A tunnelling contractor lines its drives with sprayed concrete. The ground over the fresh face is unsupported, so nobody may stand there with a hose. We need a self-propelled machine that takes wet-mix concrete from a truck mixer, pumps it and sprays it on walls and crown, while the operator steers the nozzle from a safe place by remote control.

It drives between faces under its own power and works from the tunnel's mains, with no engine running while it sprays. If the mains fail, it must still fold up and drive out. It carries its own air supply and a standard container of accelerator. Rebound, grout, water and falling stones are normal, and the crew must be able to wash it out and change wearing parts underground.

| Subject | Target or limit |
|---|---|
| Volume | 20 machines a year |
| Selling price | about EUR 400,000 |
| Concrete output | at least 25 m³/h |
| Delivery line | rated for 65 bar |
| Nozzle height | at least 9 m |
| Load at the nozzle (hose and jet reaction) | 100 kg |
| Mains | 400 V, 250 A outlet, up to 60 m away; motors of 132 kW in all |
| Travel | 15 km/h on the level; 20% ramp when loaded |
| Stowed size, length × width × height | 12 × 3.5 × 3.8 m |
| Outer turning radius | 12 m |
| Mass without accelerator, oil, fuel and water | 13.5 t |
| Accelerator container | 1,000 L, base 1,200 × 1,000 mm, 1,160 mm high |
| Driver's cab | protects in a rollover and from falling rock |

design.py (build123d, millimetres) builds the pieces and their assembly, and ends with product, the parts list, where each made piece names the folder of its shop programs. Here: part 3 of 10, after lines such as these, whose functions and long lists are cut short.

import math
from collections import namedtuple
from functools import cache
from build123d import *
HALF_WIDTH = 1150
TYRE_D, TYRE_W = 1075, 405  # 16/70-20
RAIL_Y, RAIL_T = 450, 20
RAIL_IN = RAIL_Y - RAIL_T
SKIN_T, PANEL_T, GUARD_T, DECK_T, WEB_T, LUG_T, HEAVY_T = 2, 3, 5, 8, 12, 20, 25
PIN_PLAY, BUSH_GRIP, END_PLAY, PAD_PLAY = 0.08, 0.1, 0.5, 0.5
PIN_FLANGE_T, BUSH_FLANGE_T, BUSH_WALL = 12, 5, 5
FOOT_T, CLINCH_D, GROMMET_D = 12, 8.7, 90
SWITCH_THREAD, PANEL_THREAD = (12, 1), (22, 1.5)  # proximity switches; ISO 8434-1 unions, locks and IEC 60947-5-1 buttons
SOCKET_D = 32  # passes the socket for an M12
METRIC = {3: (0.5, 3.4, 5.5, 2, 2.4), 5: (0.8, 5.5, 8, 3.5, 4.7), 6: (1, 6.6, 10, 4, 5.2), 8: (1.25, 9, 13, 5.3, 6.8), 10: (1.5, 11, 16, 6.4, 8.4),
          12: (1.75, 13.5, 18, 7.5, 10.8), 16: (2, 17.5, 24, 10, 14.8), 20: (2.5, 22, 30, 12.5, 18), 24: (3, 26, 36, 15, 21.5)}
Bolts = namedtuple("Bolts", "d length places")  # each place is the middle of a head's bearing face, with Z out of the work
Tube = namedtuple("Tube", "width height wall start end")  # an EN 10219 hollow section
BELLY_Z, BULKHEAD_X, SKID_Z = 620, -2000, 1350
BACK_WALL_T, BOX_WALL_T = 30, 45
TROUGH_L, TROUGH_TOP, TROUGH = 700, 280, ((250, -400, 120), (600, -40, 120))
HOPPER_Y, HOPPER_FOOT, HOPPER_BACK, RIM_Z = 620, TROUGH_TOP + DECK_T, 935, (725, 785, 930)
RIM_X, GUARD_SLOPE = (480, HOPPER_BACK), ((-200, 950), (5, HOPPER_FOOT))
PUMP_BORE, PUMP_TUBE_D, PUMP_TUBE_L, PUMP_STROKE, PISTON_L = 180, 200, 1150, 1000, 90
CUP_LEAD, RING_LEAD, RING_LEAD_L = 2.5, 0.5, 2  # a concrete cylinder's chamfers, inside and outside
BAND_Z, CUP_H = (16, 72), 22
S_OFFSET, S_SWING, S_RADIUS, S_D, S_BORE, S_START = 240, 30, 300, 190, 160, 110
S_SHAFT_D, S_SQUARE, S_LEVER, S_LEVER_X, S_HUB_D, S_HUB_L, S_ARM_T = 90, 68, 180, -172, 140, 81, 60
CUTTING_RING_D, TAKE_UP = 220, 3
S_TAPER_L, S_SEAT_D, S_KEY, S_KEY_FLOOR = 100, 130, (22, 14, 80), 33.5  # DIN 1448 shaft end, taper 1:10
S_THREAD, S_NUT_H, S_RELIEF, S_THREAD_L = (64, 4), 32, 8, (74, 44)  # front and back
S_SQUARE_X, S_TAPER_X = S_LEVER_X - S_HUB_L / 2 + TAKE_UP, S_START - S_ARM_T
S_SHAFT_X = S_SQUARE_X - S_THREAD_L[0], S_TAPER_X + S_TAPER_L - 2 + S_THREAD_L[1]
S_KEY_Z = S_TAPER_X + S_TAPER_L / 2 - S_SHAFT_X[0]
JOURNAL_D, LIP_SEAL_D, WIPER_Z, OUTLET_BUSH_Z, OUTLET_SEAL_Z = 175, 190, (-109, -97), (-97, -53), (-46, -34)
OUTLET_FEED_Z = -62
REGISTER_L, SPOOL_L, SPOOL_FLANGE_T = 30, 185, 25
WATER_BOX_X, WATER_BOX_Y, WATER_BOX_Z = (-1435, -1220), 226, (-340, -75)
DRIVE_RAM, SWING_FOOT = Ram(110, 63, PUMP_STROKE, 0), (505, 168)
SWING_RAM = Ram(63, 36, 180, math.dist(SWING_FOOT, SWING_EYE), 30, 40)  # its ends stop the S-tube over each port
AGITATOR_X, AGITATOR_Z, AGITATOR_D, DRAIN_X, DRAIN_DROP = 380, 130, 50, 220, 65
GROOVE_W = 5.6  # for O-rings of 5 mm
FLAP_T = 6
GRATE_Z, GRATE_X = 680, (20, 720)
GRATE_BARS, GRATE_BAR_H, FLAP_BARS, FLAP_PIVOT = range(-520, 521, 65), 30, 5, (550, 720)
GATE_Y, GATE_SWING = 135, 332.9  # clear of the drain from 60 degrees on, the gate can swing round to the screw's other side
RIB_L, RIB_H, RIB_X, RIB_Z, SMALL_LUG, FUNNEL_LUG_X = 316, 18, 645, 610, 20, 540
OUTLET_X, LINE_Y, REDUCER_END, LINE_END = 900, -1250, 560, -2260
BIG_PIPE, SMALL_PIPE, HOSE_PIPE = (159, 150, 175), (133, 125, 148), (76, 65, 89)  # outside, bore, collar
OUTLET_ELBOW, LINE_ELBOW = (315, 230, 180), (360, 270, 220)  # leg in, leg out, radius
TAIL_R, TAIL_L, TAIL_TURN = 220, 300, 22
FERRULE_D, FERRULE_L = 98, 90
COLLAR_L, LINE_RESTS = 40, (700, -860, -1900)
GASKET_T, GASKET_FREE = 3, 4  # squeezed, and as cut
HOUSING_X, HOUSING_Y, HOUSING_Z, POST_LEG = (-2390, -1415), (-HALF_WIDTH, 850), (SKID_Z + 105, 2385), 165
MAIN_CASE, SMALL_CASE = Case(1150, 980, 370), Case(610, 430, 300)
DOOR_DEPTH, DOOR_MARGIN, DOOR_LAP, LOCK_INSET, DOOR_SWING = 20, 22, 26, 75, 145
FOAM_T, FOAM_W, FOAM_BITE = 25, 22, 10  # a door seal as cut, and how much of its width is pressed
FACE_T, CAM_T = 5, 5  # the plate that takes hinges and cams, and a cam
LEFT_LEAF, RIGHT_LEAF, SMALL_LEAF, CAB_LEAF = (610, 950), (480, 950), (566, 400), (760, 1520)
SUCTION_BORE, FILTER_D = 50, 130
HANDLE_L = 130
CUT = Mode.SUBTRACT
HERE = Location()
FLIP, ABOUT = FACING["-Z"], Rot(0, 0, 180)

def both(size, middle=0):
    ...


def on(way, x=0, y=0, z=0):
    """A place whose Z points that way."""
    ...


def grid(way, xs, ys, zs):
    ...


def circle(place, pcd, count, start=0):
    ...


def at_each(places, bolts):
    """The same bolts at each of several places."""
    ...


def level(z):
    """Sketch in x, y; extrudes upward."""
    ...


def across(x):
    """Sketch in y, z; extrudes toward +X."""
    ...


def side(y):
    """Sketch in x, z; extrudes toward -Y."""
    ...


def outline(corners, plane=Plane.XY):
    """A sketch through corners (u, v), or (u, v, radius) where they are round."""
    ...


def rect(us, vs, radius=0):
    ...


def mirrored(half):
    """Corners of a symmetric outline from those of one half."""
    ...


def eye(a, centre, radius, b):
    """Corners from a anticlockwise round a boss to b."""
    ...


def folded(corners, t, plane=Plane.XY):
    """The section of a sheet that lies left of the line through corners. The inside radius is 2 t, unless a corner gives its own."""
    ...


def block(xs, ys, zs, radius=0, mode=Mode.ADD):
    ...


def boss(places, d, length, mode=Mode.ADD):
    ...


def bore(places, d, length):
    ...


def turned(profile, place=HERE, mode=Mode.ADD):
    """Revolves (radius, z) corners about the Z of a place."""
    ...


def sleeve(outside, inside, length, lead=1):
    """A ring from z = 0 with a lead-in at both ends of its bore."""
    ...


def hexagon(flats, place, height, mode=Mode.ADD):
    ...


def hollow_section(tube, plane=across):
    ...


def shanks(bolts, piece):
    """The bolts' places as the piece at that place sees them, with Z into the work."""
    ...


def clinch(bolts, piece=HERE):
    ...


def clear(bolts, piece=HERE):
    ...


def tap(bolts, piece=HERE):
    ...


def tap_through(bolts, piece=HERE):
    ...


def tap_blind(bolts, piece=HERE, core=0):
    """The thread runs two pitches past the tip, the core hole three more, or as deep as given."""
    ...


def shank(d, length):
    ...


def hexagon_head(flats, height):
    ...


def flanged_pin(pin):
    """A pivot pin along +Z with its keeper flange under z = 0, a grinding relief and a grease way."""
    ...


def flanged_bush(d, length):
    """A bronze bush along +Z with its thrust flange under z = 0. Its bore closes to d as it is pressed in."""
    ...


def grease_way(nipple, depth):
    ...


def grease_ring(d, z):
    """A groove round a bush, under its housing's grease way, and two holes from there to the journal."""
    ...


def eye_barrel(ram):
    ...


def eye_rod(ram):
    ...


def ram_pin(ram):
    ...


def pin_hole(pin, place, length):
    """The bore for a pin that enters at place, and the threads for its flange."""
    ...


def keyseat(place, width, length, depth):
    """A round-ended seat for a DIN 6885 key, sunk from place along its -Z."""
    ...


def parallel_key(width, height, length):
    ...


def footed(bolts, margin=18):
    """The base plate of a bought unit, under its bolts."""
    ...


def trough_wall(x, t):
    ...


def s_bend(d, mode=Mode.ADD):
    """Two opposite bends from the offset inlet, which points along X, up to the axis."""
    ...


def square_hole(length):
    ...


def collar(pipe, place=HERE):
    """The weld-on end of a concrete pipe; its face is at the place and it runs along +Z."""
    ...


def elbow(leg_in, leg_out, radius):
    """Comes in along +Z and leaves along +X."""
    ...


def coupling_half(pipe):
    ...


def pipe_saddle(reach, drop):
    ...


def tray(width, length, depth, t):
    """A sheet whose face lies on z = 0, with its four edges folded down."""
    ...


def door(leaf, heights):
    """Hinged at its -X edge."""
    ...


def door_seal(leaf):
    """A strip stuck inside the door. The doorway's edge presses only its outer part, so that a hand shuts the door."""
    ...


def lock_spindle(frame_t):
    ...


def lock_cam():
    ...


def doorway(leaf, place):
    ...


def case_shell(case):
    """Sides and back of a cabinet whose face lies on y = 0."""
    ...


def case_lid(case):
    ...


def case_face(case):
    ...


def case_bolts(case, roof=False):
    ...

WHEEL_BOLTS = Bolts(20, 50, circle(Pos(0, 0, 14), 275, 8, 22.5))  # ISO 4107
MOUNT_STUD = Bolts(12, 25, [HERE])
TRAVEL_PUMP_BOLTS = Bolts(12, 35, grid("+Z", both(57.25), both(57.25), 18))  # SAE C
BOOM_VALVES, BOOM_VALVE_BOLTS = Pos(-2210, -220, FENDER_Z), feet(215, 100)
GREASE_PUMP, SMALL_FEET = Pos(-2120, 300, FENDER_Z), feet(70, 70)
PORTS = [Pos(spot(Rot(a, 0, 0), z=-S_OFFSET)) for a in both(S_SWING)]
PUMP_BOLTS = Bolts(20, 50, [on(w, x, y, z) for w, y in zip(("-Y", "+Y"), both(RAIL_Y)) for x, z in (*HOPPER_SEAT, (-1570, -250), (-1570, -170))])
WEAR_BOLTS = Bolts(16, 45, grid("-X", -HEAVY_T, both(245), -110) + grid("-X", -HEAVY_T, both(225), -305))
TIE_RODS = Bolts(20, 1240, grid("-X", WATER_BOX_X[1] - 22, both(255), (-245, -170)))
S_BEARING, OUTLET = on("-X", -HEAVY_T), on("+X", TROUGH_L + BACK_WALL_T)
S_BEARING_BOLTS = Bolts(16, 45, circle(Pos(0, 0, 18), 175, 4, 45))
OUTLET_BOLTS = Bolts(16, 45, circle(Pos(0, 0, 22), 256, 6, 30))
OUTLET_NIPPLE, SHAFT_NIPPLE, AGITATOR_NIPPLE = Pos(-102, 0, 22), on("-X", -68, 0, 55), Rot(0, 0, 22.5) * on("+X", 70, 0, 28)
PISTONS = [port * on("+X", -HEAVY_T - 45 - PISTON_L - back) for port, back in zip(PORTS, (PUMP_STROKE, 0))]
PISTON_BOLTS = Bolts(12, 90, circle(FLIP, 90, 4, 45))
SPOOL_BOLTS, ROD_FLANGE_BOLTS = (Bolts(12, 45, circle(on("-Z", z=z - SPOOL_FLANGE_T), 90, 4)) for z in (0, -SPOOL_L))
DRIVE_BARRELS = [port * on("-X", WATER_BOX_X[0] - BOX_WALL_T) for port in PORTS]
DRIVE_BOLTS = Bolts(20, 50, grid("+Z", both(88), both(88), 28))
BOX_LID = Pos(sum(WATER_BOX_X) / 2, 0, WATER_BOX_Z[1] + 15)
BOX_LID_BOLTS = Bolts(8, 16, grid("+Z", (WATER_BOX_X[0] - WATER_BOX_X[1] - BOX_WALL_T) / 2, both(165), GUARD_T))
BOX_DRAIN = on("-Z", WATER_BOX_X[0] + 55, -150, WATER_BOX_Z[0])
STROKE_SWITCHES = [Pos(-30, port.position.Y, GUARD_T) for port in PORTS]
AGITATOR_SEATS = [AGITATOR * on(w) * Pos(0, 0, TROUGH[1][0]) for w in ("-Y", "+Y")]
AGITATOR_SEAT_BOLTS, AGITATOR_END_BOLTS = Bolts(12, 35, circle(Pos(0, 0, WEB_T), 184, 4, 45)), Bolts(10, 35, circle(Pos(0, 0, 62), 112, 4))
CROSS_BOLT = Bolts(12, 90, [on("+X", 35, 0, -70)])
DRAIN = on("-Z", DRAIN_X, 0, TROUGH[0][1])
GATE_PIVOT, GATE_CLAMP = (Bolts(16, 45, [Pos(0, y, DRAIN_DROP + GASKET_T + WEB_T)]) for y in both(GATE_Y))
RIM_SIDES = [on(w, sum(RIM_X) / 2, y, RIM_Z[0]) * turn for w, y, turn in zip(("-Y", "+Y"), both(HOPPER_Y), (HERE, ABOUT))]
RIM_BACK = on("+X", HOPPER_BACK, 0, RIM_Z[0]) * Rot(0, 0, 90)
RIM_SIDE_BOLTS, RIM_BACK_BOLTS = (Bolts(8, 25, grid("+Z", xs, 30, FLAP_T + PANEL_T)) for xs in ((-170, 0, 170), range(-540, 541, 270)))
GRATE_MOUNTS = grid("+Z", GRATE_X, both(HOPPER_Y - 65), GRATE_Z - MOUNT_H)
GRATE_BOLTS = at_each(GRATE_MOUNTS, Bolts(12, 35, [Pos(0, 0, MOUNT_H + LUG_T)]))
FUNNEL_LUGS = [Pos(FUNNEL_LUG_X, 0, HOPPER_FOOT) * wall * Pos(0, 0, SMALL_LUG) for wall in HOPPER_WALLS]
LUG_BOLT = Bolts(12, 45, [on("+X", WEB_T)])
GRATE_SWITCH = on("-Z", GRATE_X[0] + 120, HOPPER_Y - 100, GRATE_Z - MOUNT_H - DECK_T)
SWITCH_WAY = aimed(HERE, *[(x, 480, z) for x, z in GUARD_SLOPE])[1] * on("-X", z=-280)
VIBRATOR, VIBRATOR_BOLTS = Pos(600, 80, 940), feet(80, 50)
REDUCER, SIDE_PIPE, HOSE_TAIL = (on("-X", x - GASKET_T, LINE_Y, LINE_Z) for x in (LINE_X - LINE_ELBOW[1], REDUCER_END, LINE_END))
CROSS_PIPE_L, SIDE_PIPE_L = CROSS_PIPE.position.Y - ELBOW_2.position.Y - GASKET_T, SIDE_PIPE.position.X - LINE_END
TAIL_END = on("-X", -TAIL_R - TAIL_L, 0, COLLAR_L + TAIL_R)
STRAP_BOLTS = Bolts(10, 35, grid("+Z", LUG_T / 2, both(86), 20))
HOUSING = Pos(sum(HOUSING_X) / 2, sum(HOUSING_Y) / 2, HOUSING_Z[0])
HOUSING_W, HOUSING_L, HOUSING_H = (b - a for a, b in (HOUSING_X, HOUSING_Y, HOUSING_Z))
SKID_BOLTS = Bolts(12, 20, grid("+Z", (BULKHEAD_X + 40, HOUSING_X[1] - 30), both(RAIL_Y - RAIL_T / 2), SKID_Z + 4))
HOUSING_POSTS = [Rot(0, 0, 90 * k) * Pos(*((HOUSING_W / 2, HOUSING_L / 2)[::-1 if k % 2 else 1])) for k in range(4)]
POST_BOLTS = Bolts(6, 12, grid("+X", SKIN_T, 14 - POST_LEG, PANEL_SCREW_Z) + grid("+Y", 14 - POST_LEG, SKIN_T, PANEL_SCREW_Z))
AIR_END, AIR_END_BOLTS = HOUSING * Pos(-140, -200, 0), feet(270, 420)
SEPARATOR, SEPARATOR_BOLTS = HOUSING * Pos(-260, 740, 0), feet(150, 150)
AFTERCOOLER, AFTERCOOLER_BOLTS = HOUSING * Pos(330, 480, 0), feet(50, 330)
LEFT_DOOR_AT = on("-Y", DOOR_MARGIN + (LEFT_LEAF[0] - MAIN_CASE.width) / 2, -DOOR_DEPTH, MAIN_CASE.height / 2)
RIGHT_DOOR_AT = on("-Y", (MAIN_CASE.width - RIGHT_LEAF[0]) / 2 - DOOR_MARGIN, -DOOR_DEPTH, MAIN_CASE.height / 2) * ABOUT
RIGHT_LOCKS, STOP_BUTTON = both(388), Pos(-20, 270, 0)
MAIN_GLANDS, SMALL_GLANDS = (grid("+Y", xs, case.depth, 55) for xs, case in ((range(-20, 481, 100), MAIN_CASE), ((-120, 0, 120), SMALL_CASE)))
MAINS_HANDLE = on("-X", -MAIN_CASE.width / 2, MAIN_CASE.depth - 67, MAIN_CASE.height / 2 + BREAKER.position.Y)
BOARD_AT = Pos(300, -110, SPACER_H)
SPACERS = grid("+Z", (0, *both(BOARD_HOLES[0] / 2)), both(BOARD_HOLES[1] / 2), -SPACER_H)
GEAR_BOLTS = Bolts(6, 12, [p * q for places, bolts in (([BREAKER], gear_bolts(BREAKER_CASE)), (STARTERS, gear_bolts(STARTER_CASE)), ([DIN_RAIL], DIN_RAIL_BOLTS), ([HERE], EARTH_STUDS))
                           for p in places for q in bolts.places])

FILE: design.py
@cache
def make_travel_pump():
    # On the engine's flywheel housing
    with BuildPart() as part:
        footed(TRAVEL_PUMP_BOLTS)
        boss(Pos(0, 0, 18), 125, 62)
        block(both(105), both(42), (60, 240), 20)
        block(both(42), both(100), (60, 240), 20)
        boss(Pos(0, 0, 240), 110, 70)
    return part.part


@cache
def make_boom_valve_bank():
    # Boom, head, legs and axle lock
    with BuildPart() as part:
        footed(BOOM_VALVE_BOLTS)
        block(both(195), both(75), (12, 95), 5)
        boss(grid("+Z", range(-176, 177, 32), -35, 95), 28, 45)
    return part.part


@cache
def make_grease_pump():
    # Feeds the slewing ring; the pins have nipples
    with BuildPart() as part:
        footed(SMALL_FEET)
        block(both(52), both(52), (12, 100), 10)
        boss(Pos(0, 0, 100), 150, 160)
    return part.part


@cache
def make_rim():
    # Drop-centre rim with a dished disc
    with BuildPart() as part:
        turned([(110.2, 0), (175, 0), (222, 40), (222, -110), (246, -140), (246, -235), (285, -242), (285, -228), (254, -228), (254, -135), (230, -105), (230, 45), (254, 62), (254, 103), (285, 103), (285, 117),
                (246, 110), (246, 67), (220, 55), (170, 14), (110.2, 14)])
        clear(WHEEL_BOLTS)
    return part.part


@cache
def make_tyre():
    # Twenty pairs of chevron lugs
    with BuildPart() as part:
        crown, half = TYRE_D / 2, TYRE_W / 2
        turned([(254, -165), (290, -165), (340, -half, 80), (420, -half, 90), (crown - 35, -170), (crown - 35, 170), (420, half, 90), (340, half, 80), (290, 165), (254, 165)])
        lug = outline([(20, -20), (75, 0), (-10, 130), (-25, half), (-95, half), (-70, 110)], across(crown - 80))
        extrude([Rot(0, 0, 9 * k) * Rot(180 * k, 0, 0) * lug.face() for k in range(40)], 85)
        turned([(254, -half - 5), (crown - 16, -half - 5), (crown, -70), (crown, 70), (crown - 16, half + 5), (254, half + 5)], mode=Mode.INTERSECT)
        turned([(250, -135), (300, -138), (370, -180, 60), (crown - 62, -160, 50), (crown - 62, 160, 50), (370, 180, 60), (300, 138), (250, 135)], mode=CUT)
    return part.part


@cache
def make_hopper_front_wall():
    # Carries wear plate, cylinders and the S-tube's bearing
    with BuildPart() as part:
        trough_wall(-HEAVY_T, HEAVY_T)
        bore([port * on("-X") for port in PORTS], PUMP_BORE + 2, HEAVY_T)
        bore(on("-X"), 110, HEAVY_T)
        clear(WEAR_BOLTS)
        tap(TIE_RODS)
        tap(at_each([S_BEARING], S_BEARING_BOLTS))
    return part.part


@cache
def make_hopper_back_wall():
    # Carries the outlet
    with BuildPart() as part:
        trough_wall(TROUGH_L, BACK_WALL_T)
        bore(OUTLET * FLIP, 222, BACK_WALL_T)
        tap(at_each([OUTLET], OUTLET_BOLTS))
    return part.part


@cache
def make_trough():
    # The hopper's belly, rolled in one piece
    with BuildPart() as part:
        half = [*TROUGH, (TROUGH[1][0], TROUGH_TOP)]
        extrude(folded(mirrored(half)[3:] + half, DECK_T, across(0)), TROUGH_L)
        bore([p * FLIP for p in AGITATOR_SEATS], 90.5, DECK_T)
        bore(DRAIN * FLIP, BIG_PIPE[1], DECK_T)
        clear(at_each(AGITATOR_SEATS, AGITATOR_SEAT_BOLTS))
    return part.part


@cache
def make_hopper_flange():
    # Between trough and funnel
    with BuildPart() as part:
        block((-HEAVY_T - 10, TROUGH_L + 50), both(HOPPER_Y + 10), (TROUGH_TOP, HOPPER_FOOT), 10)
        block(both(40, FUNNEL_LUG_X), both(HOPPER_Y + 2 * SMALL_LUG), (TROUGH_TOP, HOPPER_FOOT), 20)
        block((18, TROUGH_L), both(TROUGH[1][0] - DECK_T), (TROUGH_TOP, HOPPER_FOOT), 10, CUT)
        clear(at_each(FUNNEL_LUGS, LUG_BOLT))
    return part.part


@cache
def make_hopper_side():
    # Rises in front to the splash guard
    with BuildPart() as part:
        extrude(outline([(-8, HOPPER_FOOT), (738, HOPPER_FOOT), (HOPPER_BACK, 700), (HOPPER_BACK, 900, 30), (780, 990, 200), (-10, 1250), (-90, 1390, 30), (-215, 1390, 70), (-250, 1250, 200), (-245, 980, 200), (-150, 700, 200)],
                        side(GUARD_T)), GUARD_T)
        clear(at_each(RIM_SIDES[:1], RIM_SIDE_BOLTS), Pos(0, -HOPPER_Y, 0))
    return part.part


@cache
def make_hopper_rib():
    # One stiffens each side of the funnel; two carry the grate's right-hand bars as a flap of 15 kg, which lifts for washing out
    with BuildPart() as part:
        extrude(outline([(0, 0), (0, -RIB_H, RIB_H - 1), (-RIB_L, -RIB_H, RIB_H - 1), (-RIB_L, 0)], across(0)), WEB_T)
    return part.part


@cache
def make_hopper_back():
    # Slopes out under the mixer's chute
    with BuildPart() as part:
        extrude(folded([(730, HOPPER_FOOT), (HOPPER_BACK, 710), (HOPPER_BACK, RIM_Z[1])], GUARD_T, side(0)), HOPPER_Y - GUARD_T, both=True)
        clear(at_each([RIM_BACK], RIM_BACK_BOLTS))
    return part.part


@cache
def make_splash_guard():
    # Front of the funnel, with a lip turned down over it
    with BuildPart() as part:
        extrude(folded([(-25, 1255), (-100, 1375), (-200, 1375), *GUARD_SLOPE], GUARD_T, side(0)), HOPPER_Y - GUARD_T, both=True)
        bore(SWITCH_WAY, 16, GUARD_T)
    return part.part


@cache
def make_hopper_cheek():
    # Shields and anchors the swing cylinder
    with BuildPart() as part:
        extrude(outline([(-HEAVY_T, -60), (-HEAVY_T, TROUGH_TOP), (-225, TROUGH_TOP, 20), (-225, 20, 40)], side(WEB_T)), WEB_T)
    return part.part


@cache
def make_swing_anchor():
    # On the hopper's right cheek, and on each rail for the axle's lock
    with BuildPart() as part:
        root = TROUGH[1][0] - WEB_T - SWING_FOOT[0]
        extrude(outline(eye((root, 62), (0, 0), 44, (root, -62)), across(0)), LUG_T)
        pin_hole(ram_pin(SWING_RAM), on("+X"), LUG_T)
    return part.part


@cache
def make_pump_bracket():
    # Eight bolts a side hold the full hopper by friction, with 13 kN on the outermost
    with BuildPart() as part:
        extrude(outline([(-HEAVY_T, -225), (-HEAVY_T, 50), (-200, 50, 100), (-315, 110, 30), (-315, -330, 30), (-90, -265, 60)], side(LUG_T)), LUG_T)
        tap(PUMP_BOLTS, Pos(0, -RAIL_IN, 0))
    return part.part


@cache
def make_grate_ledge():
    # Inside the funnel, under a buffer of the grate
    with BuildPart() as part:
        block((-50, 150), both(60), (-DECK_T, 0), 5)
        clear(MOUNT_STUD)
        bore(GRATE_MOUNTS[1].inverse() * GRATE_SWITCH * FLIP, SWITCH_THREAD[0], DECK_T)
    return part.part


@cache
def make_drain_flange():
    # Seat of the clean-out gate
    with BuildPart() as part:
        extrude(outline(rect(both(115), both(165), 90), level(DRAIN_DROP)), -HEAVY_T)
        bore(HERE, BIG_PIPE[1], DRAIN_DROP)
        tap(GATE_PIVOT)
        tap(GATE_CLAMP)
    return part.part


@cache
def make_drain_gate():
    # Swings aside on one bolt to dump the hopper, once the tommy screw in its slot is eased
    with BuildPart() as part:
        extrude(outline(rect(both(115), (-165, 185), 70), level(DRAIN_DROP + GASKET_T)), WEB_T)
        bore(shanks(GATE_PIVOT, HERE), GATE_PIVOT.d + 0.3, WEB_T)
        with BuildSketch(level(DRAIN_DROP + GASKET_T)):
            SlotArc(Edge.make_circle(2 * GATE_Y, Plane((0, -GATE_Y, 0)), 55, 90), GATE_CLAMP.d + 0.4)
        extrude(amount=WEB_T, mode=CUT)
    return part.part


@cache
def make_tommy_screw():
    # Clamps the drain gate on its gasket
    with BuildPart() as part:
        turned([(0, 0), (19, 0), (19, 8), (13, 12), (13, 45), (0, 45)])
        boss(on("+X", -70, 0, 33), 12, 140)
        shank(GATE_CLAMP.d, GATE_CLAMP.length)
    return part.part


@cache
def make_drain_lever():
    # The handle that swings the gate
    with BuildPart() as part:
        extrude(outline([(-90, 0), (-30, 0), (115, 340, 15), (80, 355, 15)], side(WEB_T / 2)), WEB_T)
    return part.part


@cache
def make_cylinder_register():
    # Centres a concrete cylinder, which stands on the wall itself, and holds its O-ring
    with BuildPart() as part:
        sleeve(PUMP_TUBE_D + 26, PUMP_TUBE_D + 0.6, REGISTER_L)
        turned(rect((PUMP_BORE / 2, PUMP_TUBE_D / 2 + 4.1), both(GROOVE_W / 2 + 0.3, REGISTER_L / 2)), mode=CUT)
    return part.part


@cache
def make_cylinder_gasket():
    # Round both ends of a concrete cylinder, outside the tie rods' load path
    with BuildPart() as part:
        Torus(PUMP_TUBE_D / 2 + 2.5, 2.5)
    return part.part


@cache
def make_concrete_cylinder():
    # Bored, honed, and chromed against wear; both ends lead in the piston cup's lip and the O-ring
    with BuildPart() as part:
        r, out = PUMP_BORE / 2, PUMP_TUBE_D / 2
        mouth = [(r, CUP_LEAD), (r + CUP_LEAD, 0), (out - RING_LEAD, 0), (out, RING_LEAD_L)]
        turned(mouth + [(u, PUMP_TUBE_L - z) for u, z in reversed(mouth)])
    return part.part


@cache
def make_wear_plate():
    # Two ports under the cutting ring
    with BuildPart() as part:
        extrude(outline(mirrored([(0, -385, 300), (190, -372, 90), (280, -270, 90), (280, -75, 40), (110, -62, 60), (0, -90, 80)]), across(0)), HEAVY_T)
        bore([port * on("+X") for port in PORTS], PUMP_BORE, HEAVY_T)
        tap(WEAR_BOLTS)
    return part.part


@cache
def make_cutting_ring():
    # Beds in on the rubber spring, and shears the concrete as it crosses the wear plate
    with BuildPart() as part:
        sleeve(CUTTING_RING_D - 0.6, PUMP_BORE, 40)
    return part.part


@cache
def make_rubber_spring():
    # Presses the cutting ring on the wear plate
    with BuildPart() as part:
        boss(HERE, CUTTING_RING_D - 0.4, 12)
        bore(HERE, PUMP_BORE + 6, 12)
    return part.part


@cache
def make_s_tube_socket():
    # Holds rubber spring and cutting ring
    with BuildPart() as part:
        r = CUTTING_RING_D / 2
        turned([(r + 1, 40), (r + WEB_T, 40), (r + WEB_T, S_START), (S_BORE / 2, S_START), (S_BORE / 2, S_START - 8), (PUMP_BORE / 2, 75), (r, 75), (r, 41)])
    return part.part


@cache
def make_s_tube():
    # Swings from port to port
    with BuildPart() as part:
        s_bend(S_D)
        s_bend(S_BORE, CUT)
    return part.part


@cache
def make_s_tube_journal():
    # Hard-chromed, it turns in the outlet's bush and seals
    with BuildPart() as part:
        r = JOURNAL_D / 2 - 0.05
        turned([(S_BORE / 2, 0), (S_D / 2, 0), (S_D / 2, 25), (r, 25), (r, 107), (86, 110), (BIG_PIPE[1] / 2, 110), (BIG_PIPE[1] / 2, 25)])
    return part.part


@cache
def make_s_tube_arm():
    # From the hub down to the socket
    with BuildPart() as part:
        extrude(outline(eye((155, 100), (0, 0), 90, (155, -100))), S_ARM_T)
        bore(Pos(S_OFFSET, 0, 0), CUTTING_RING_D + 2 * WEB_T, S_ARM_T)
        bore(HERE, S_SEAT_D, S_ARM_T)
    return part.part


@cache
def make_s_tube_hub():
    # Drawn tight on the shaft's taper, so that the tube's tilting moment passes without play
    with BuildPart() as part:
        r = (S_SHAFT_D - PIN_PLAY) / 2
        turned([(r, 0), (S_SEAT_D / 2, 0), (S_SEAT_D / 2, S_TAPER_L - 2), (S_SEAT_D / 2 - 2, S_TAPER_L), (r - S_TAPER_L / 20 + 0.1, S_TAPER_L), (r - S_TAPER_L / 20 + 0.1, S_TAPER_L - 2)])
        block((0, S_KEY_FLOOR + S_KEY[1] + 0.4), both(S_KEY[0] / 2), (0, S_TAPER_L), mode=CUT)
    return part.part


@cache
def make_s_tube_shaft():
    # A square for the lever, a keyed taper for the tube; the line's thrust, 88 kN at 63 bar, is 33 MPa in the threads' reliefs
    with BuildPart() as part:
        r, crest, root = (S_SHAFT_D - PIN_PLAY) / 2, S_THREAD[0] / 2, S_THREAD[0] / 2 - 3
        square, taper, end = (x - S_SHAFT_X[0] for x in (S_SQUARE_X, S_TAPER_X, S_SHAFT_X[1]))
        neck = end - S_THREAD_L[1]
        turned([(0, 0), (root, 0), (crest, 3), (crest, square - S_RELIEF), (root, square - S_RELIEF), (root, square), (r, square), (r, taper), (r - (neck - taper) / 20, neck),
                (root, neck), (root, neck + S_RELIEF), (crest, neck + S_RELIEF), (crest, end - 3), (root, end), (0, end)])
        for turn in circle(HERE, 0, 4):
            extrude(turn * outline(rect(both(S_SHAFT_D), (0, square + S_HUB_L)), across((S_SQUARE - PIN_PLAY) / 2)), S_SHAFT_D, mode=CUT)
        keyseat(on("+X", S_SHAFT_D / 2, 0, S_KEY_Z), S_KEY[0], S_KEY[2], S_SHAFT_D / 2 - S_KEY_FLOOR)
    return part.part


@cache
def make_s_tube_key():
    # In the shaft's taper
    with BuildPart() as part:
        parallel_key(*S_KEY)
    return part.part


@cache
def make_shaft_nut():
    # One draws the hub onto the taper; two, locked together in front, press the cutting ring on the wear plate and take up wear; a fourth holds the slew pinion
    with BuildPart() as part:
        hexagon_head(95, S_NUT_H)
        bore(HERE, S_THREAD[0], S_NUT_H)
    return part.part


@cache
def make_shaft_housing():
    # The S-tube's front bearing, sealed toward the concrete
    with BuildPart() as part:
        r = S_SHAFT_D / 2
        turned([(r + 0.3, -HEAVY_T), (53.9, -HEAVY_T), (54.96, 1 - HEAVY_T), (54.96, 0), (105, 0), (105, 18), (68, 18), (68, 101.5), (r + 6, 101.5), (r + BUSH_WALL, 100.5), (r + BUSH_WALL, 10), (r + 0.3, 10),
                *[corner for z in (2, -12) for corner in ((r + 0.3, z), (r + 4.2, z), (r + 4.2, z - GROOVE_W), (r + 0.3, z - GROOVE_W))]])
        clear(S_BEARING_BOLTS)
        grease_way(SHAFT_NIPPLE, 20)
    return part.part


@cache
def make_shaft_bush():
    # Its flange takes the lever's thrust
    with BuildPart() as part:
        flanged_bush(S_SHAFT_D, 88)
        grease_ring(S_SHAFT_D, 101.5 - SHAFT_NIPPLE.position.Z)
    return part.part


@cache
def make_shaft_seal():
    # Two keep the grout out of the bearing, two the air in the mixer
    with BuildPart() as part:
        Torus(S_SHAFT_D / 2 + 2.5, 2.5)
    return part.part


@cache
def make_outlet_housing():
    # The S-tube's back bearing, ending in a DN150 collar; grease from the nipple outside fills it and drives grout out past the wiper
    with BuildPart() as part:
        outside, inside, rim = (d / 2 for d in BIG_PIPE)
        end, feed = OUTLET_X - TROUGH_L - BACK_WALL_T, OUTLET_FEED_Z
        land, seat, gland = JOURNAL_D / 2 + 0.2, JOURNAL_D / 2 + BUSH_WALL, LIP_SEAL_D / 2
        nose = WIPER_Z[0] - 3
        turned([(seat + 1, nose), (108.9, nose), (109.95, nose + 1), (109.95, 0), (144, 0), (144, 22), (rim, 22), (rim, end - 34), (outside, end - 34), (outside, end - 16), (rim, end - 16), (rim, end),
                (inside, end), (inside, -28), (land, -28), (land, OUTLET_BUSH_Z[1]), (seat, OUTLET_BUSH_Z[1]), (seat, nose + 1)])
        for groove in (WIPER_Z, OUTLET_SEAL_Z):
            turned(rect((inside, gland), groove), mode=CUT)
        turned(rect((inside, 101), both(3, feed)), mode=CUT)
        clear(OUTLET_BOLTS)
        grease_way(OUTLET_NIPPLE, OUTLET_NIPPLE.position.Z - feed + 6)
    return part.part


@cache
def make_outlet_bush():
    # Between the two seals; its bore closes to the journal's size as it is pressed in
    with BuildPart() as part:
        r, seat, (start, end) = (JOURNAL_D + BUSH_GRIP) / 2, (JOURNAL_D + BUSH_GRIP) / 2 + BUSH_WALL, OUTLET_BUSH_Z
        turned([(r + 1, start), (seat, start), (seat, end - 2), (seat - 0.7, end), (r + 1, end), (r, end - 1), (r, start + 1)])
        bore([p * on("+X") for p in circle(Pos(0, 0, OUTLET_FEED_Z), JOURNAL_D - 4, 4)], 5, 2 * BUSH_WALL)
    return part.part


@cache
def make_outlet_seal():
    # Two, heel to heel with the bush between: one holds the line's pressure, one keeps the hopper's grout out; the lip is drawn 1 into the journal
    with BuildPart() as part:
        r, out, (heel, lip) = JOURNAL_D / 2, LIP_SEAL_D / 2, OUTLET_SEAL_Z
        turned([(r + 0.2, heel), (out, heel), (out, lip), (out - 2, lip), ((r + out) / 2, (heel + lip) / 2), (r + 1.5, lip), (r - 1.05, lip), (r - 1.05, lip - 2), (r + 0.2, heel + 4)])
    return part.part


@cache
def make_lever_hub():
    # On the front square of the S-tube's shaft
    with BuildPart() as part:
        boss(HERE, S_HUB_D, S_HUB_L)
        square_hole(S_HUB_L)
    return part.part


@cache
def make_lever_arm():
    # Two fork the swing cylinder's eye
    with BuildPart() as part:
        extrude(outline(eye((66, 15), (0, S_LEVER), 45, (-66, 15)), across(0)), LUG_T)
        bore(on("+X"), S_HUB_D, LUG_T)
        pin_hole(ram_pin(SWING_RAM), on("+X", z=S_LEVER), LUG_T)
    return part.part


@cache
def make_swing_barrel():
    # One throws the S-tube over; two lock the rear axle while the legs are down
    with BuildPart() as part:
        eye_barrel(SWING_RAM)
    return part.part


@cache
def make_swing_rod():
    # Piston, rod and eye
    with BuildPart() as part:
        eye_rod(SWING_RAM)
    return part.part


@cache
def make_swing_pin():
    # At both ends of the swing and axle lock cylinders
    with BuildPart() as part:
        flanged_pin(ram_pin(SWING_RAM))
    return part.part


@cache
def make_tie_rod():
    # Four of grade 8.8, drawn to 100 kN each, clamp the cylinders metal to metal against a stroke of 160 kN at most
    with BuildPart() as part:
        shank(TIE_RODS.d, TIE_RODS.length)
    return part.part


@cache
def make_water_box_back():
    # Toward the concrete cylinders
    with BuildPart() as part:
        extrude(outline(rect(both(335), (WATER_BOX_Z[0] - 15, WATER_BOX_Z[1] + 15), 15), across(WATER_BOX_X[1])), BOX_WALL_T)
        bore([port * on("+X", WATER_BOX_X[1]) for port in PORTS], PUMP_BORE + 4, BOX_WALL_T)
        clear(TIE_RODS)
        tap_blind(at_each([BOX_LID], BOX_LID_BOLTS))
    return part.part

@cache
def make_water_box_front():
    # Carries the drive cylinders
    with BuildPart() as part:
        extrude(outline(rect(both(RAIL_IN), (WATER_BOX_Z[0] - 15, WATER_BOX_Z[1] + 15), 15), across(WATER_BOX_X[0])), -BOX_WALL_T)
        bore([p * FLIP for p in DRIVE_BARRELS], PUMP_BORE + 4, BOX_WALL_T)
        tap_through(at_each(DRIVE_BARRELS, DRIVE_BOLTS))
        tap_blind(at_each([BOX_LID], BOX_LID_BOLTS))
    return part.part


@cache
def make_water_box_tub():
    # Its water cools and rinses the pistons
    with BuildPart() as part:
        low, high = WATER_BOX_Z
        extrude(folded([(-WATER_BOX_Y, high), (-WATER_BOX_Y, low), (WATER_BOX_Y, low), (WATER_BOX_Y, high)], GUARD_T, across(WATER_BOX_X[0])), WATER_BOX_X[1] - WATER_BOX_X[0])
        bore(BOX_DRAIN * FLIP, SUCTION_BORE, GUARD_T)
    return part.part


@cache
def make_water_box_bracket():
    # Bolts the pump's front to a rail
    with BuildPart() as part:
        root = WATER_BOX_X[0] - BOX_WALL_T
        extrude(outline([(root, -320), (root, -100), (-1610, -130, 30), (-1610, -290, 30)], side(LUG_T)), LUG_T)
        tap(PUMP_BOLTS, Pos(0, -RAIL_IN, 0))
    return part.part


@cache
def make_water_box_lid():
    # Its two screws and filling hole lie under the deck's hatch; it carries the stroke switches
    with BuildPart() as part:
        block(both(156), both(WATER_BOX_Y), (0, GUARD_T), 10)
        bore(Pos(-80, 0, 0), 50, GUARD_T)
        clear(BOX_LID_BOLTS)
        bore([p * FLIP for p in STROKE_SWITCHES], SWITCH_THREAD[0], GUARD_T)
    return part.part


@cache
def make_proximity_switch():
    # Stands 4 off a rod's collar to reverse the stroke, or off the grate to watch it
    with BuildPart() as part:
        hexagon(17, HERE, 5)
        boss(HERE, 11, 22)
        shank(12, 64)
    return part.part


@cache
def make_drive_barrel():
    # Ahead of the water box
    with BuildPart() as part:
        r, neck, end = DRIVE_RAM.bore / 2, DRIVE_RAM.rod / 2 + 0.05, 30 + DRIVE_RAM.bore / 2 + PUMP_STROKE
        block(both(112), both(112), (0, 28), 15)
        turned([(0, -20), (PUMP_BORE / 2 + 0.8, -20), (PUMP_BORE / 2 + 0.8, 10), (r + 10, 10), (r + 10, end + 30), (0, end + 30)])
        turned([(0, -20), (neck, -20), (neck, 30), (r, 30), (r, end), (0, end)], mode=CUT)
        clear(DRIVE_BOLTS)
    return part.part


@cache
def make_drive_rod():
    # Its flange also trips the stroke switch
    with BuildPart() as part:
        r, start, back = DRIVE_RAM.bore / 2 - 0.05, DRIVE_BARRELS[1].position.X - 30 - PISTONS[1].position.X, -SPOOL_L - SPOOL_FLANGE_T
        turned([(0, -SPOOL_L), (85, -SPOOL_L), (85, back), (DRIVE_RAM.rod / 2, back), (DRIVE_RAM.rod / 2, start), (r, start), (r, start - DRIVE_RAM.bore / 2), (0, start - DRIVE_RAM.bore / 2)])
        clear(ROD_FLANGE_BOLTS)
    return part.part


@cache
def make_piston_spool():
    # Spacer coupling: with it lifted out, the rod draws the whole piston back into the water box for a new cup
    with BuildPart() as part:
        t = SPOOL_FLANGE_T
        turned([(0, 0), (59, 0), (60, -1), (60, -t), (31, -t), (31, t - SPOOL_L), (60, t - SPOOL_L), (60, 1 - SPOOL_L), (59, -SPOOL_L), (0, -SPOOL_L)])
        bore(PISTON_BOLTS.places, 22, t)
        clear(SPOOL_BOLTS)
        tap(ROD_FLANGE_BOLTS)
    return part.part


@cache
def make_piston_body():
    # Carries guide band and cup
    with BuildPart() as part:
        turned([(0, 0), (87, 0), (88, 1), (88, BAND_Z[0]), (82, BAND_Z[0]), (82, BAND_Z[1]), (60, BAND_Z[1]), (60, PISTON_L - WEB_T - 1), (59, PISTON_L - WEB_T), (0, PISTON_L - WEB_T)])
        clear(PISTON_BOLTS)
        tap_blind(SPOOL_BOLTS)
    return part.part


@cache
def make_guide_band():
    # Keeps the steel off the chromed bore
    with BuildPart() as part:
        sleeve(PUMP_BORE - 0.3, 164.2, BAND_Z[1] - BAND_Z[0])
    return part.part


@cache
def make_piston_cup():
    # Polyurethane; the plate clamps its floor, and the concrete spreads its lip, which is 2 over the bore
    with BuildPart() as part:
        turned([(60, CUP_H), (84, CUP_H), (88, CUP_H - 5), (PUMP_BORE / 2 + 1, 3), (PUMP_BORE / 2 + 1, 0), (86.5, 0), (81, CUP_H - 7), (60.3, CUP_H - 7)])
    return part.part


@cache
def make_piston_plate():
    # Clamps the cup; screwed from behind, so that no head stands in the concrete
    with BuildPart() as part:
        boss(Pos(0, 0, PISTON_L - WEB_T), 156, WEB_T)
        tap(PISTON_BOLTS)
    return part.part


@cache
def make_agitator_tube():
    # Across the hopper above the S-tube
    with BuildPart() as part:
        boss(Pos(0, 0, -585), 70, 1170)
        bore(Pos(0, 0, -585), 45, 1170)
        for end in (HERE, FLIP):
            turned([(0, 585), (AGITATOR_D / 2, 585), (AGITATOR_D / 2, 500), (0, 486)], end, CUT)
        for z in both(TROUGH[1][0] + CROSS_BOLT.places[0].position.Z):
            bore(on("+X", -35, 0, z), METRIC[12][1], 70)
    return part.part


@cache
def make_agitator_paddle():
    # Set askew, it pushes the mix toward the ports
    with BuildPart() as part:
        extrude(outline(mirrored([(25, 35), (25, 120, 15), (65, 130, 10), (65, 185, 10)]), side(LUG_T / 2)), LUG_T)
    return part.part


@cache
def make_agitator_housing():
    # Bearing on each side of the trough
    with BuildPart() as part:
        r = AGITATOR_D / 2
        turned([(r + 0.3, -14), (44, -14), (45, -13), (45, 0), (110, 0), (110, WEB_T), (70, WEB_T), (70, 50), (41, 50), (41, 44), (r + BUSH_WALL, 44), (r + BUSH_WALL, 2), (r + 0.3, 2),
                (r + 0.3, -3), (r + 4.2, -3), (r + 4.2, -3 - GROOVE_W), (r + 0.3, -3 - GROOVE_W)])
        clear(AGITATOR_SEAT_BOLTS)
        tap_blind(AGITATOR_END_BOLTS)
        grease_way(AGITATOR_NIPPLE, 42)
    return part.part


@cache
def make_agitator_bush():
    # Pressed into its housing
    with BuildPart() as part:
        flanged_bush(AGITATOR_D, 40)
        grease_ring(AGITATOR_D, 44 - AGITATOR_NIPPLE.position.Z)
    return part.part


@cache
def make_agitator_seal():
    # Keeps the grout out
    with BuildPart() as part:
        Torus(AGITATOR_D / 2 + 2.5, 2.5)
    return part.part


@cache
def make_agitator_stub():
    # The agitator's left journal
    with BuildPart() as part:
        r = AGITATOR_D / 2 - 0.04
        turned([(0, -90), (r - 1, -90), (r, -89), (r, 46), (r - 1, 47), (0, 47)])
        clear(CROSS_BOLT)
    return part.part


@cache
def make_agitator_cap():
    # Closes the left bearing
    with BuildPart() as part:
        boss(Pos(0, 0, 50), 140, WEB_T)
        clear(AGITATOR_END_BOLTS)
    return part.part


@cache
def make_agitator_motor():
    # On the right bearing
    with BuildPart() as part:
        turned([(25.05, 50), (70, 50), (70, 62), (43, 62), (43, 240), (0, 240), (0, 110), (32, 110), (32, 90), (25.05, 90)])
        clear(AGITATOR_END_BOLTS)
    return part.part


@cache
def make_agitator_shaft():
    # The agitator's right journal
    with BuildPart() as part:
        turned([(0, -90), (24.96, -90), (24.96, 90.1), (31.9, 90.1), (31.9, 109.9), (0, 109.9)])
        clear(CROSS_BOLT)
    return part.part


@cache
def make_side_flap():
    # The hopper's rubber rim
    with BuildPart() as part:
        extrude(outline([(-227, 0), (227, 0), (227, RIM_Z[2] - RIM_Z[0], 20), (0, RIM_Z[2] - RIM_Z[0] + 25, 600), (-227, RIM_Z[2] - RIM_Z[0], 20)]), FLAP_T)
        clear(RIM_SIDE_BOLTS)
    return part.part


@cache
def make_back_flap():
    # Gives way to the mixer's chute
    with BuildPart() as part:
        block(both(HOPPER_Y + FLAP_T), (0, RIM_Z[2] - RIM_Z[0] - 15), (0, FLAP_T), 15)
        clear(RIM_BACK_BOLTS)
    return part.part


@cache
def make_side_strip():
    # Clamps a side flap
    with BuildPart() as part:
        block(both(227), (0, RIM_Z[1] - RIM_Z[0]), (FLAP_T, FLAP_T + PANEL_T), 3)
        clear(RIM_SIDE_BOLTS)
    return part.part


@cache
def make_back_strip():
    # Clamps the back flap
    with BuildPart() as part:
        block(both(HOPPER_Y + FLAP_T + PANEL_T), (0, RIM_Z[1] - RIM_Z[0]), (FLAP_T, FLAP_T + PANEL_T), 3)
        clear(RIM_BACK_BOLTS)
    return part.part


@cache
def make_grate_bearer():
    # Across the hopper on two buffers
    with BuildPart() as part:
        block(both(HOPPER_Y - 25), both(30), (0, LUG_T))
        clear(GRATE_BOLTS, Pos(GRATE_X[0], 0, GRATE_Z) * Rot(0, 0, 90))
    return part.part


@cache
def make_grate_bar():
    # Keeps stones and hands out
    with BuildPart() as part:
        block((-90, 890), both(WEB_T / 2), (0, GRATE_BAR_H))
    return part.part


@cache
def make_hopper_lug():
    # Pairs are the hinges of the grate's flap; one on each side of the funnel is bolted to the trough's flange
    with BuildPart() as part:
        extrude(outline(mirrored([(SMALL_LUG, -SMALL_LUG), (SMALL_LUG, SMALL_LUG, SMALL_LUG - 1)]), across(0)), WEB_T)
        bore(on("+X"), LUG_BOLT.d + 0.3, WEB_T)
    return part.part


@cache
def make_vibrator_stand():
    # Lifts the vibrator out of the concrete
    with BuildPart() as part:
        foot = GRATE_Z + LUG_T + 30 - VIBRATOR.position.Z
        extrude(folded(mirrored([(150, foot), (150, 0)]), DECK_T, side(0)), 110, both=True)
        clear(VIBRATOR_BOLTS)
    return part.part


@cache
def make_vibrator():
    # Shakes the mix through the grate
    with BuildPart() as part:
        footed(VIBRATOR_BOLTS)
        block(both(55), both(65), (12, 60))
        turned([(0, -190), (85, -190, 35), (85, -95), (62, -90), (62, 90), (85, 95), (85, 190, 35), (0, 190)], on("+Y", z=100))
        block(both(40), both(45), (150, 195), 8)
    return part.part


@cache
def make_outlet_elbow():
    # Turns the flow to the left
    with BuildPart() as part:
        elbow(*OUTLET_ELBOW)
    return part.part


@cache
def make_line_elbow():
    # Turns the flow forward
    with BuildPart() as part:
        elbow(*LINE_ELBOW)
    return part.part


@cache
def make_cross_pipe():
    # Behind the hopper
    with BuildPart() as part:
        boss(HERE, BIG_PIPE[0], CROSS_PIPE_L - 2 * COLLAR_L)
        bore(HERE, BIG_PIPE[1], CROSS_PIPE_L)
    return part.part


@cache
def make_side_pipe():
    # Along the left side
    with BuildPart() as part:
        boss(HERE, SMALL_PIPE[0], SIDE_PIPE_L - 2 * COLLAR_L)
        bore(HERE, SMALL_PIPE[1], SIDE_PIPE_L)
    return part.part


@cache
def make_large_collar():
    # Six-inch weld-on end; one is the neck of the hopper's drain
    with BuildPart() as part:
        collar(BIG_PIPE)
    return part.part


@cache
def make_small_collar():
    # Five-and-a-half-inch weld-on end
    with BuildPart() as part:
        collar(SMALL_PIPE)
    return part.part


@cache
def make_taper_pipe():
    # Beside the hopper
    with BuildPart() as part:
        length = REDUCER.position.X - REDUCER_END
        (r0, b0, _), (r1, b1, _) = ([d / 2 for d in pipe] for pipe in (BIG_PIPE, SMALL_PIPE))
        turned([(b0, COLLAR_L), (r0, COLLAR_L), (r1, length - 200), (r1, length - COLLAR_L), (b1, length - COLLAR_L), (b1, length - 200)])
        collar(BIG_PIPE)
        collar(SMALL_PIPE, on("-Z", z=length))
    return part.part


@cache
def make_hose_tail():
    # Turns the flow down into the hose, and narrows evenly from DN125 to DN65 over 600 mm, 3 degrees a side
    with BuildPart() as part:
        arc, cone = math.pi * TAIL_R / 2, TAIL_L - COLLAR_L
        for k, mode in enumerate((Mode.ADD, CUT)):
            wide, narrow = SMALL_PIPE[k] / 2, HOSE_PIPE[k] / 2
            knee = wide + (narrow - wide) * arc / (arc + cone)
            for angle in range(0, 91, 15):
                with BuildSketch(Pos(-TAIL_R, 0, COLLAR_L) * Rot(0, -angle, 0) * Pos(TAIL_R, 0, 0)):
                    Circle(wide + (knee - wide) * angle / 90)
            loft(mode=mode)
            turned([(0, -TAIL_L), (knee, -TAIL_L), (narrow, -COLLAR_L), (0, -COLLAR_L)], TAIL_END, mode)
        collar(SMALL_PIPE)
        collar(HOSE_PIPE, TAIL_END * FLIP)
    return part.part


@cache
def make_hose_end():
    # Collar and ferrule, swaged on each end of the concrete hose by its maker
    with BuildPart() as part:
        collar(HOSE_PIPE)
        turned(rect((HOSE_PIPE[1] / 2, FERRULE_D / 2), (COLLAR_L, COLLAR_L + FERRULE_L)))
        turned(rect((HOSE_PIPE[1] / 2 + 1, HOSE_PIPE[2] / 2 - 0.5), (-GASKET_T, 0)))  # face seal
    return part.part


@cache
def make_large_gasket():
    # Between two collars
    with BuildPart() as part:
        Cylinder(BIG_PIPE[2] / 2 - 0.5, GASKET_FREE)
        Cylinder(BIG_PIPE[1] / 2 + 1, GASKET_FREE, mode=CUT)
    return part.part


@cache
def make_small_gasket():
    # Between two collars
    with BuildPart() as part:
        Cylinder(SMALL_PIPE[2] / 2 - 0.5, GASKET_FREE)
        Cylinder(SMALL_PIPE[1] / 2 + 1, GASKET_FREE, mode=CUT)
    return part.part


@cache
def make_large_coupling():
    # Two grip a pair of collars
    with BuildPart() as part:
        coupling_half(BIG_PIPE)
    return part.part


@cache
def make_small_coupling():
    # Two grip a pair of collars
    with BuildPart() as part:
        coupling_half(SMALL_PIPE)
    return part.part


@cache
def make_hose_coupling():
    # Two grip a pair of collars
    with BuildPart() as part:
        coupling_half(HOSE_PIPE)
    return part.part


@cache
def make_pipe_bracket():
    # On the rear skirt
    with BuildPart() as part:
        pipe_saddle(-LINE_Y - HALF_WIDTH, 150)
    return part.part


@cache
def make_pipe_outrigger():
    # From the rail to the pipe's front end
    with BuildPart() as part:
        pipe_saddle(-LINE_Y - RAIL_Y, 110)
    return part.part


@cache
def make_pipe_strap():
    # Draws the pipe into its saddle
    with BuildPart() as part:
        extrude(outline(mirrored([(100, 2), (100, 20), (74, 20), (70, 55, 20), (35, 82, 30)]), across(0)), LUG_T)
        bore(on("+X"), SMALL_PIPE[0], LUG_T)
        clear(STRAP_BOLTS)
    return part.part


@cache
def make_skid_long_beam():
    # Across the frame under the compressor
    with BuildPart() as part:
        hollow_section(Tube(60, 100, 4, HOUSING_Y[0] + 60, HOUSING_Y[1] - 60))
        place = Pos(HOUSING_X[1] - 30, 0, SKID_Z + 50) * Rot(0, 0, 90)
        clear(SKID_BOLTS, place)
        bore([place.inverse() * p for p in SKID_BOLTS.places], SOCKET_D, 100)
    return part.part


@cache
def make_skid_end_beam():
    # The blue sill of the compressor
    with BuildPart() as part:
        hollow_section(Tube(60, 100, 4, *HOUSING_X))
    return part.part


@cache
def make_skid_floor():
    # With a way down for cable and air hose
    with BuildPart() as part:
        block(both(HOUSING_W / 2), both(HOUSING_L / 2), (-GUARD_T, 0), 5)
        block((190, 370), (-820, -600), (-GUARD_T, 0), 40, CUT)
        bore([HOUSING.inverse() * p for p in SKID_BOLTS.places], SOCKET_D, 110)
        for place, bolts in ((AIR_END, AIR_END_BOLTS), (SEPARATOR, SEPARATOR_BOLTS), (AFTERCOOLER, AFTERCOOLER_BOLTS)):
            clear(at_each([place], bolts), HOUSING)
    return part.part


@cache
def make_housing_post():
    # Corner of the compressor's blue frame
    with BuildPart() as part:
        extrude(folded([(0, -POST_LEG), (0, 0), (-POST_LEG, 0)], PANEL_T), HOUSING_H)
        clinch(POST_BOLTS)
    return part.part


@cache
def make_housing_roof():
    # Laps over the posts
    with BuildPart() as part:
        tray(HOUSING_W + 16, HOUSING_L + 16, 28, SKIN_T)
    return part.part


@cache
def make_housing_end_panel():
    # The pale panel in the blue frame
    with BuildPart() as part:
        extrude(outline(rect((135 - HOUSING_W / 2, HOUSING_W / 2 - 90), (15, HOUSING_H - 30), 6), side(SKIN_T)), SKIN_T)
        extrude(outline(rect(both(45, 20), both(11, HOUSING_H - 70), 10), side(SKIN_T)), SKIN_T, mode=CUT)  # finger slot
        clear(at_each(HOUSING_POSTS, POST_BOLTS), Pos(0, HOUSING_L / 2, 0))
    return part.part


@cache
def make_housing_side_panel():
    # 0.4 m2 of slots pass the cooling air
    with BuildPart() as part:
        extrude(outline(rect(both(HOUSING_L / 2 - 135), (15, HOUSING_H - 30), 6), across(0)), SKIN_T)
        with BuildSketch(across(0)):
            with Locations((245, 440)), GridLocations(270, 21, 4, 36):
                SlotOverall(250, 11)
        extrude(amount=SKIN_T, mode=CUT)
        clear(at_each(HOUSING_POSTS, POST_BOLTS), Pos(HOUSING_W / 2, 0, 0))
    return part.part


@cache
def make_air_end():
    # Motor, coupling housing, screw block and intake filter
    with BuildPart() as part:
        footed(AIR_END_BOLTS)
        block(both(170), both(400), (12, 120))
        turned([(0, -700), (250, -700, 50), (250, 60), (200, 90), (150, 260), (0, 260)], on("+Y", z=300))
        block(both(160), (260, 660), (110, 460), 50)
        boss(Pos(0, 460, 460), 140, 100)
        boss(Pos(0, 460, 560), 330, 240)
        bore([AIR_END.inverse() * p for p in SKID_BOLTS.places], SOCKET_D, 120)
    return part.part


@cache
def make_aftercooler():
    # Behind the slots, on one base with the air-oil separator
    with BuildPart() as part:
        vessel = AFTERCOOLER.inverse() * SEPARATOR
        footed(AFTERCOOLER_BOLTS)
        block(both(60), both(305), (FOOT_T, 780), 10)
        boss(on("-X", -60, 0, 420), 520, 90)
        block((vessel.position.X, 0), both(50, vessel.position.Y), (0, FOOT_T))
        footed(at_each([vessel], SEPARATOR_BOLTS))
        turned([(0, FOOT_T), (175, FOOT_T), (175, 740, 90), (100, 760), (100, 800), (0, 800)], vessel)
    return part.part


@cache
def make_main_cabinet_shell():
    # Sides and back
    with BuildPart() as part:
        case_shell(MAIN_CASE)
        bore([p * FLIP for p in MAIN_GLANDS], 64, SKIN_T)
        bore(MAINS_HANDLE * FLIP, PANEL_THREAD[0] + 0.3, SKIN_T)
    return part.part


@cache
def make_main_cabinet_roof():
    # The same plate is the floor, on four rubber mounts; in the roof, sealed screws close the holes, which take lifting eyes
    with BuildPart() as part:
        case_lid(MAIN_CASE)
        clear(case_bolts(MAIN_CASE))
    return part.part


@cache
def make_main_cabinet_face():
    # Frame of the two doors
    with BuildPart() as part:
        case_face(MAIN_CASE)
        doorway(LEFT_LEAF, LEFT_DOOR_AT)
        doorway(RIGHT_LEAF, RIGHT_DOOR_AT)
    return part.part


@cache
def make_gear_plate():
    # Carries switchgear and driver board
    with BuildPart() as part:
        extrude(folded(mirrored([(510, -25), (510, 0)]), PANEL_T, side(0)), 385, both=True)
        clinch(GEAR_BOLTS)
        tap(Bolts(3, PANEL_T, [BOARD_AT * p for p in SPACERS]))
    return part.part


@cache
def make_left_door():
    # Slotted behind its hood
    with BuildPart() as part:
        door(LEFT_LEAF, 0)
        with BuildSketch():
            with GridLocations(0, 45, 1, 8):
                SlotOverall(240, 10)
        extrude(amount=-SKIN_T, mode=CUT)
    return part.part


@cache
def make_left_door_seal():
    # Keeps spray out; its middle band is the filter mat behind the door's slots
    with BuildPart() as part:
        door_seal(LEFT_LEAF)
        block(both(145), both(LEFT_LEAF[1] / 2 - DOOR_LAP), (-SKIN_T - FOAM_T, -SKIN_T))
    return part.part


@cache
def make_right_door_seal():
    # Keeps spray out
    with BuildPart() as part:
        door_seal(RIGHT_LEAF)
    return part.part


@cache
def make_small_door_seal():
    # Keeps spray out
    with BuildPart() as part:
        door_seal(SMALL_LEAF)
    return part.part


@cache
def make_cab_door_seal():
    # Keeps dust out
    with BuildPart() as part:
        door_seal(CAB_LEAF)
    return part.part


@cache
def make_vent_hood():
    # Open below; its top is folded over, and welded at the corners
    with BuildPart() as part:
        half, top, depth, bend = 178, 282, 80, 3 * SKIN_T
        extrude(folded(mirrored([(half, 0), (half, depth)]), SKIN_T, side(top - 2 * bend)), 2 * (top - bend))
        extrude(folded([(top, 0), (top, depth), (top - 3 * bend, depth)], SKIN_T, across(0)), half - 1.5 * bend, both=True)
        for x in (-half, half - SKIN_T):
            block((x, x + SKIN_T), (0, top), (0, depth - 1.5 * bend))
        block(both(half - SKIN_T - 0.5), (top - SKIN_T, top), (0, depth - 1.5 * bend))
    return part.part


@cache
def make_right_door():
    # With two locks and the stop button
    with BuildPart() as part:
        door(RIGHT_LEAF, RIGHT_LOCKS)
        bore(STOP_BUTTON * FLIP, PANEL_THREAD[0] + 0.3, SKIN_T)
    return part.part


@cache
def make_hinge_post():
    # The half with the pin
    with BuildPart() as part:
        boss(on("-Y"), 16, 50)
        block((-8, 0), (-50, 0), (6 - DOOR_DEPTH, 0))
        turned([(0, 0), (4, 0), (4, 30), (5, 30), (5, 35), (0, 35)], on("+Y"))
    return part.part


@cache
def make_hinge_sleeve():
    # The half on the door
    with BuildPart() as part:
        boss(on("+Y", y=0.1), 16, 50)
        block((0, 9), (0.1, 50.1), (-7, 0))
        block((0, 6), (0.1, 40), (0, 17))  # stops against the wall
        turned([(0, 0), (4.05, 0), (4.05, 29.9), (5.05, 29.9), (5.05, 35.1), (0, 35.1)], on("+Y"), CUT)
    return part.part


@cache
def make_lock_housing():
    # Through the door
    with BuildPart() as part:
        turned([(0, 0), (16, 0), (14, 6), (0, 6)])
        shank(PANEL_THREAD[0], 20)
        bore(Pos(0, 0, -20), 10.1, 26)
    return part.part


@cache
def make_lock_spindle():
    # Takes an 8 mm square key, so that no cabinet opens by hand
    with BuildPart() as part:
        lock_spindle(FACE_T)
        block(both(4), both(4), (10, 19), 1)
    return part.part


@cache
def make_lock_cam():
    # Turns behind the frame
    with BuildPart() as part:
        lock_cam()
    return part.part


@cache
def make_cab_handle():
    # 30 N at its end draw the door onto its seal
    with BuildPart() as part:
        lock_spindle(PANEL_T)
        boss(Pos(0, 0, 10), 18, 25)
        block((-HANDLE_L, 11), both(11), (35, 47), 10)
    return part.part


@cache
def make_cab_latch():
    # Cam, pull and inside handle of the cab's door
    with BuildPart() as part:
        lock_cam()
        under = -DOOR_DEPTH - FACE_T - CAM_T
        block((-30, -5), both(10), (under, under + CAM_T))
        block((-30, -14), both(10), (under - 20, under))
        block((-HANDLE_L, -14), both(10), (under - 30, under - 20), 4)
    return part.part


@cache
def make_stop_button():
    # Drops the safety relay
    with BuildPart() as part:
        turned([(0, -50), (9, -50), (9, -22), (11, -22), (11, 0), (20, 0), (20, 12), (12, 12), (12, 22), (28, 22), (28, 38, 10), (0, 38)])
    return part.part
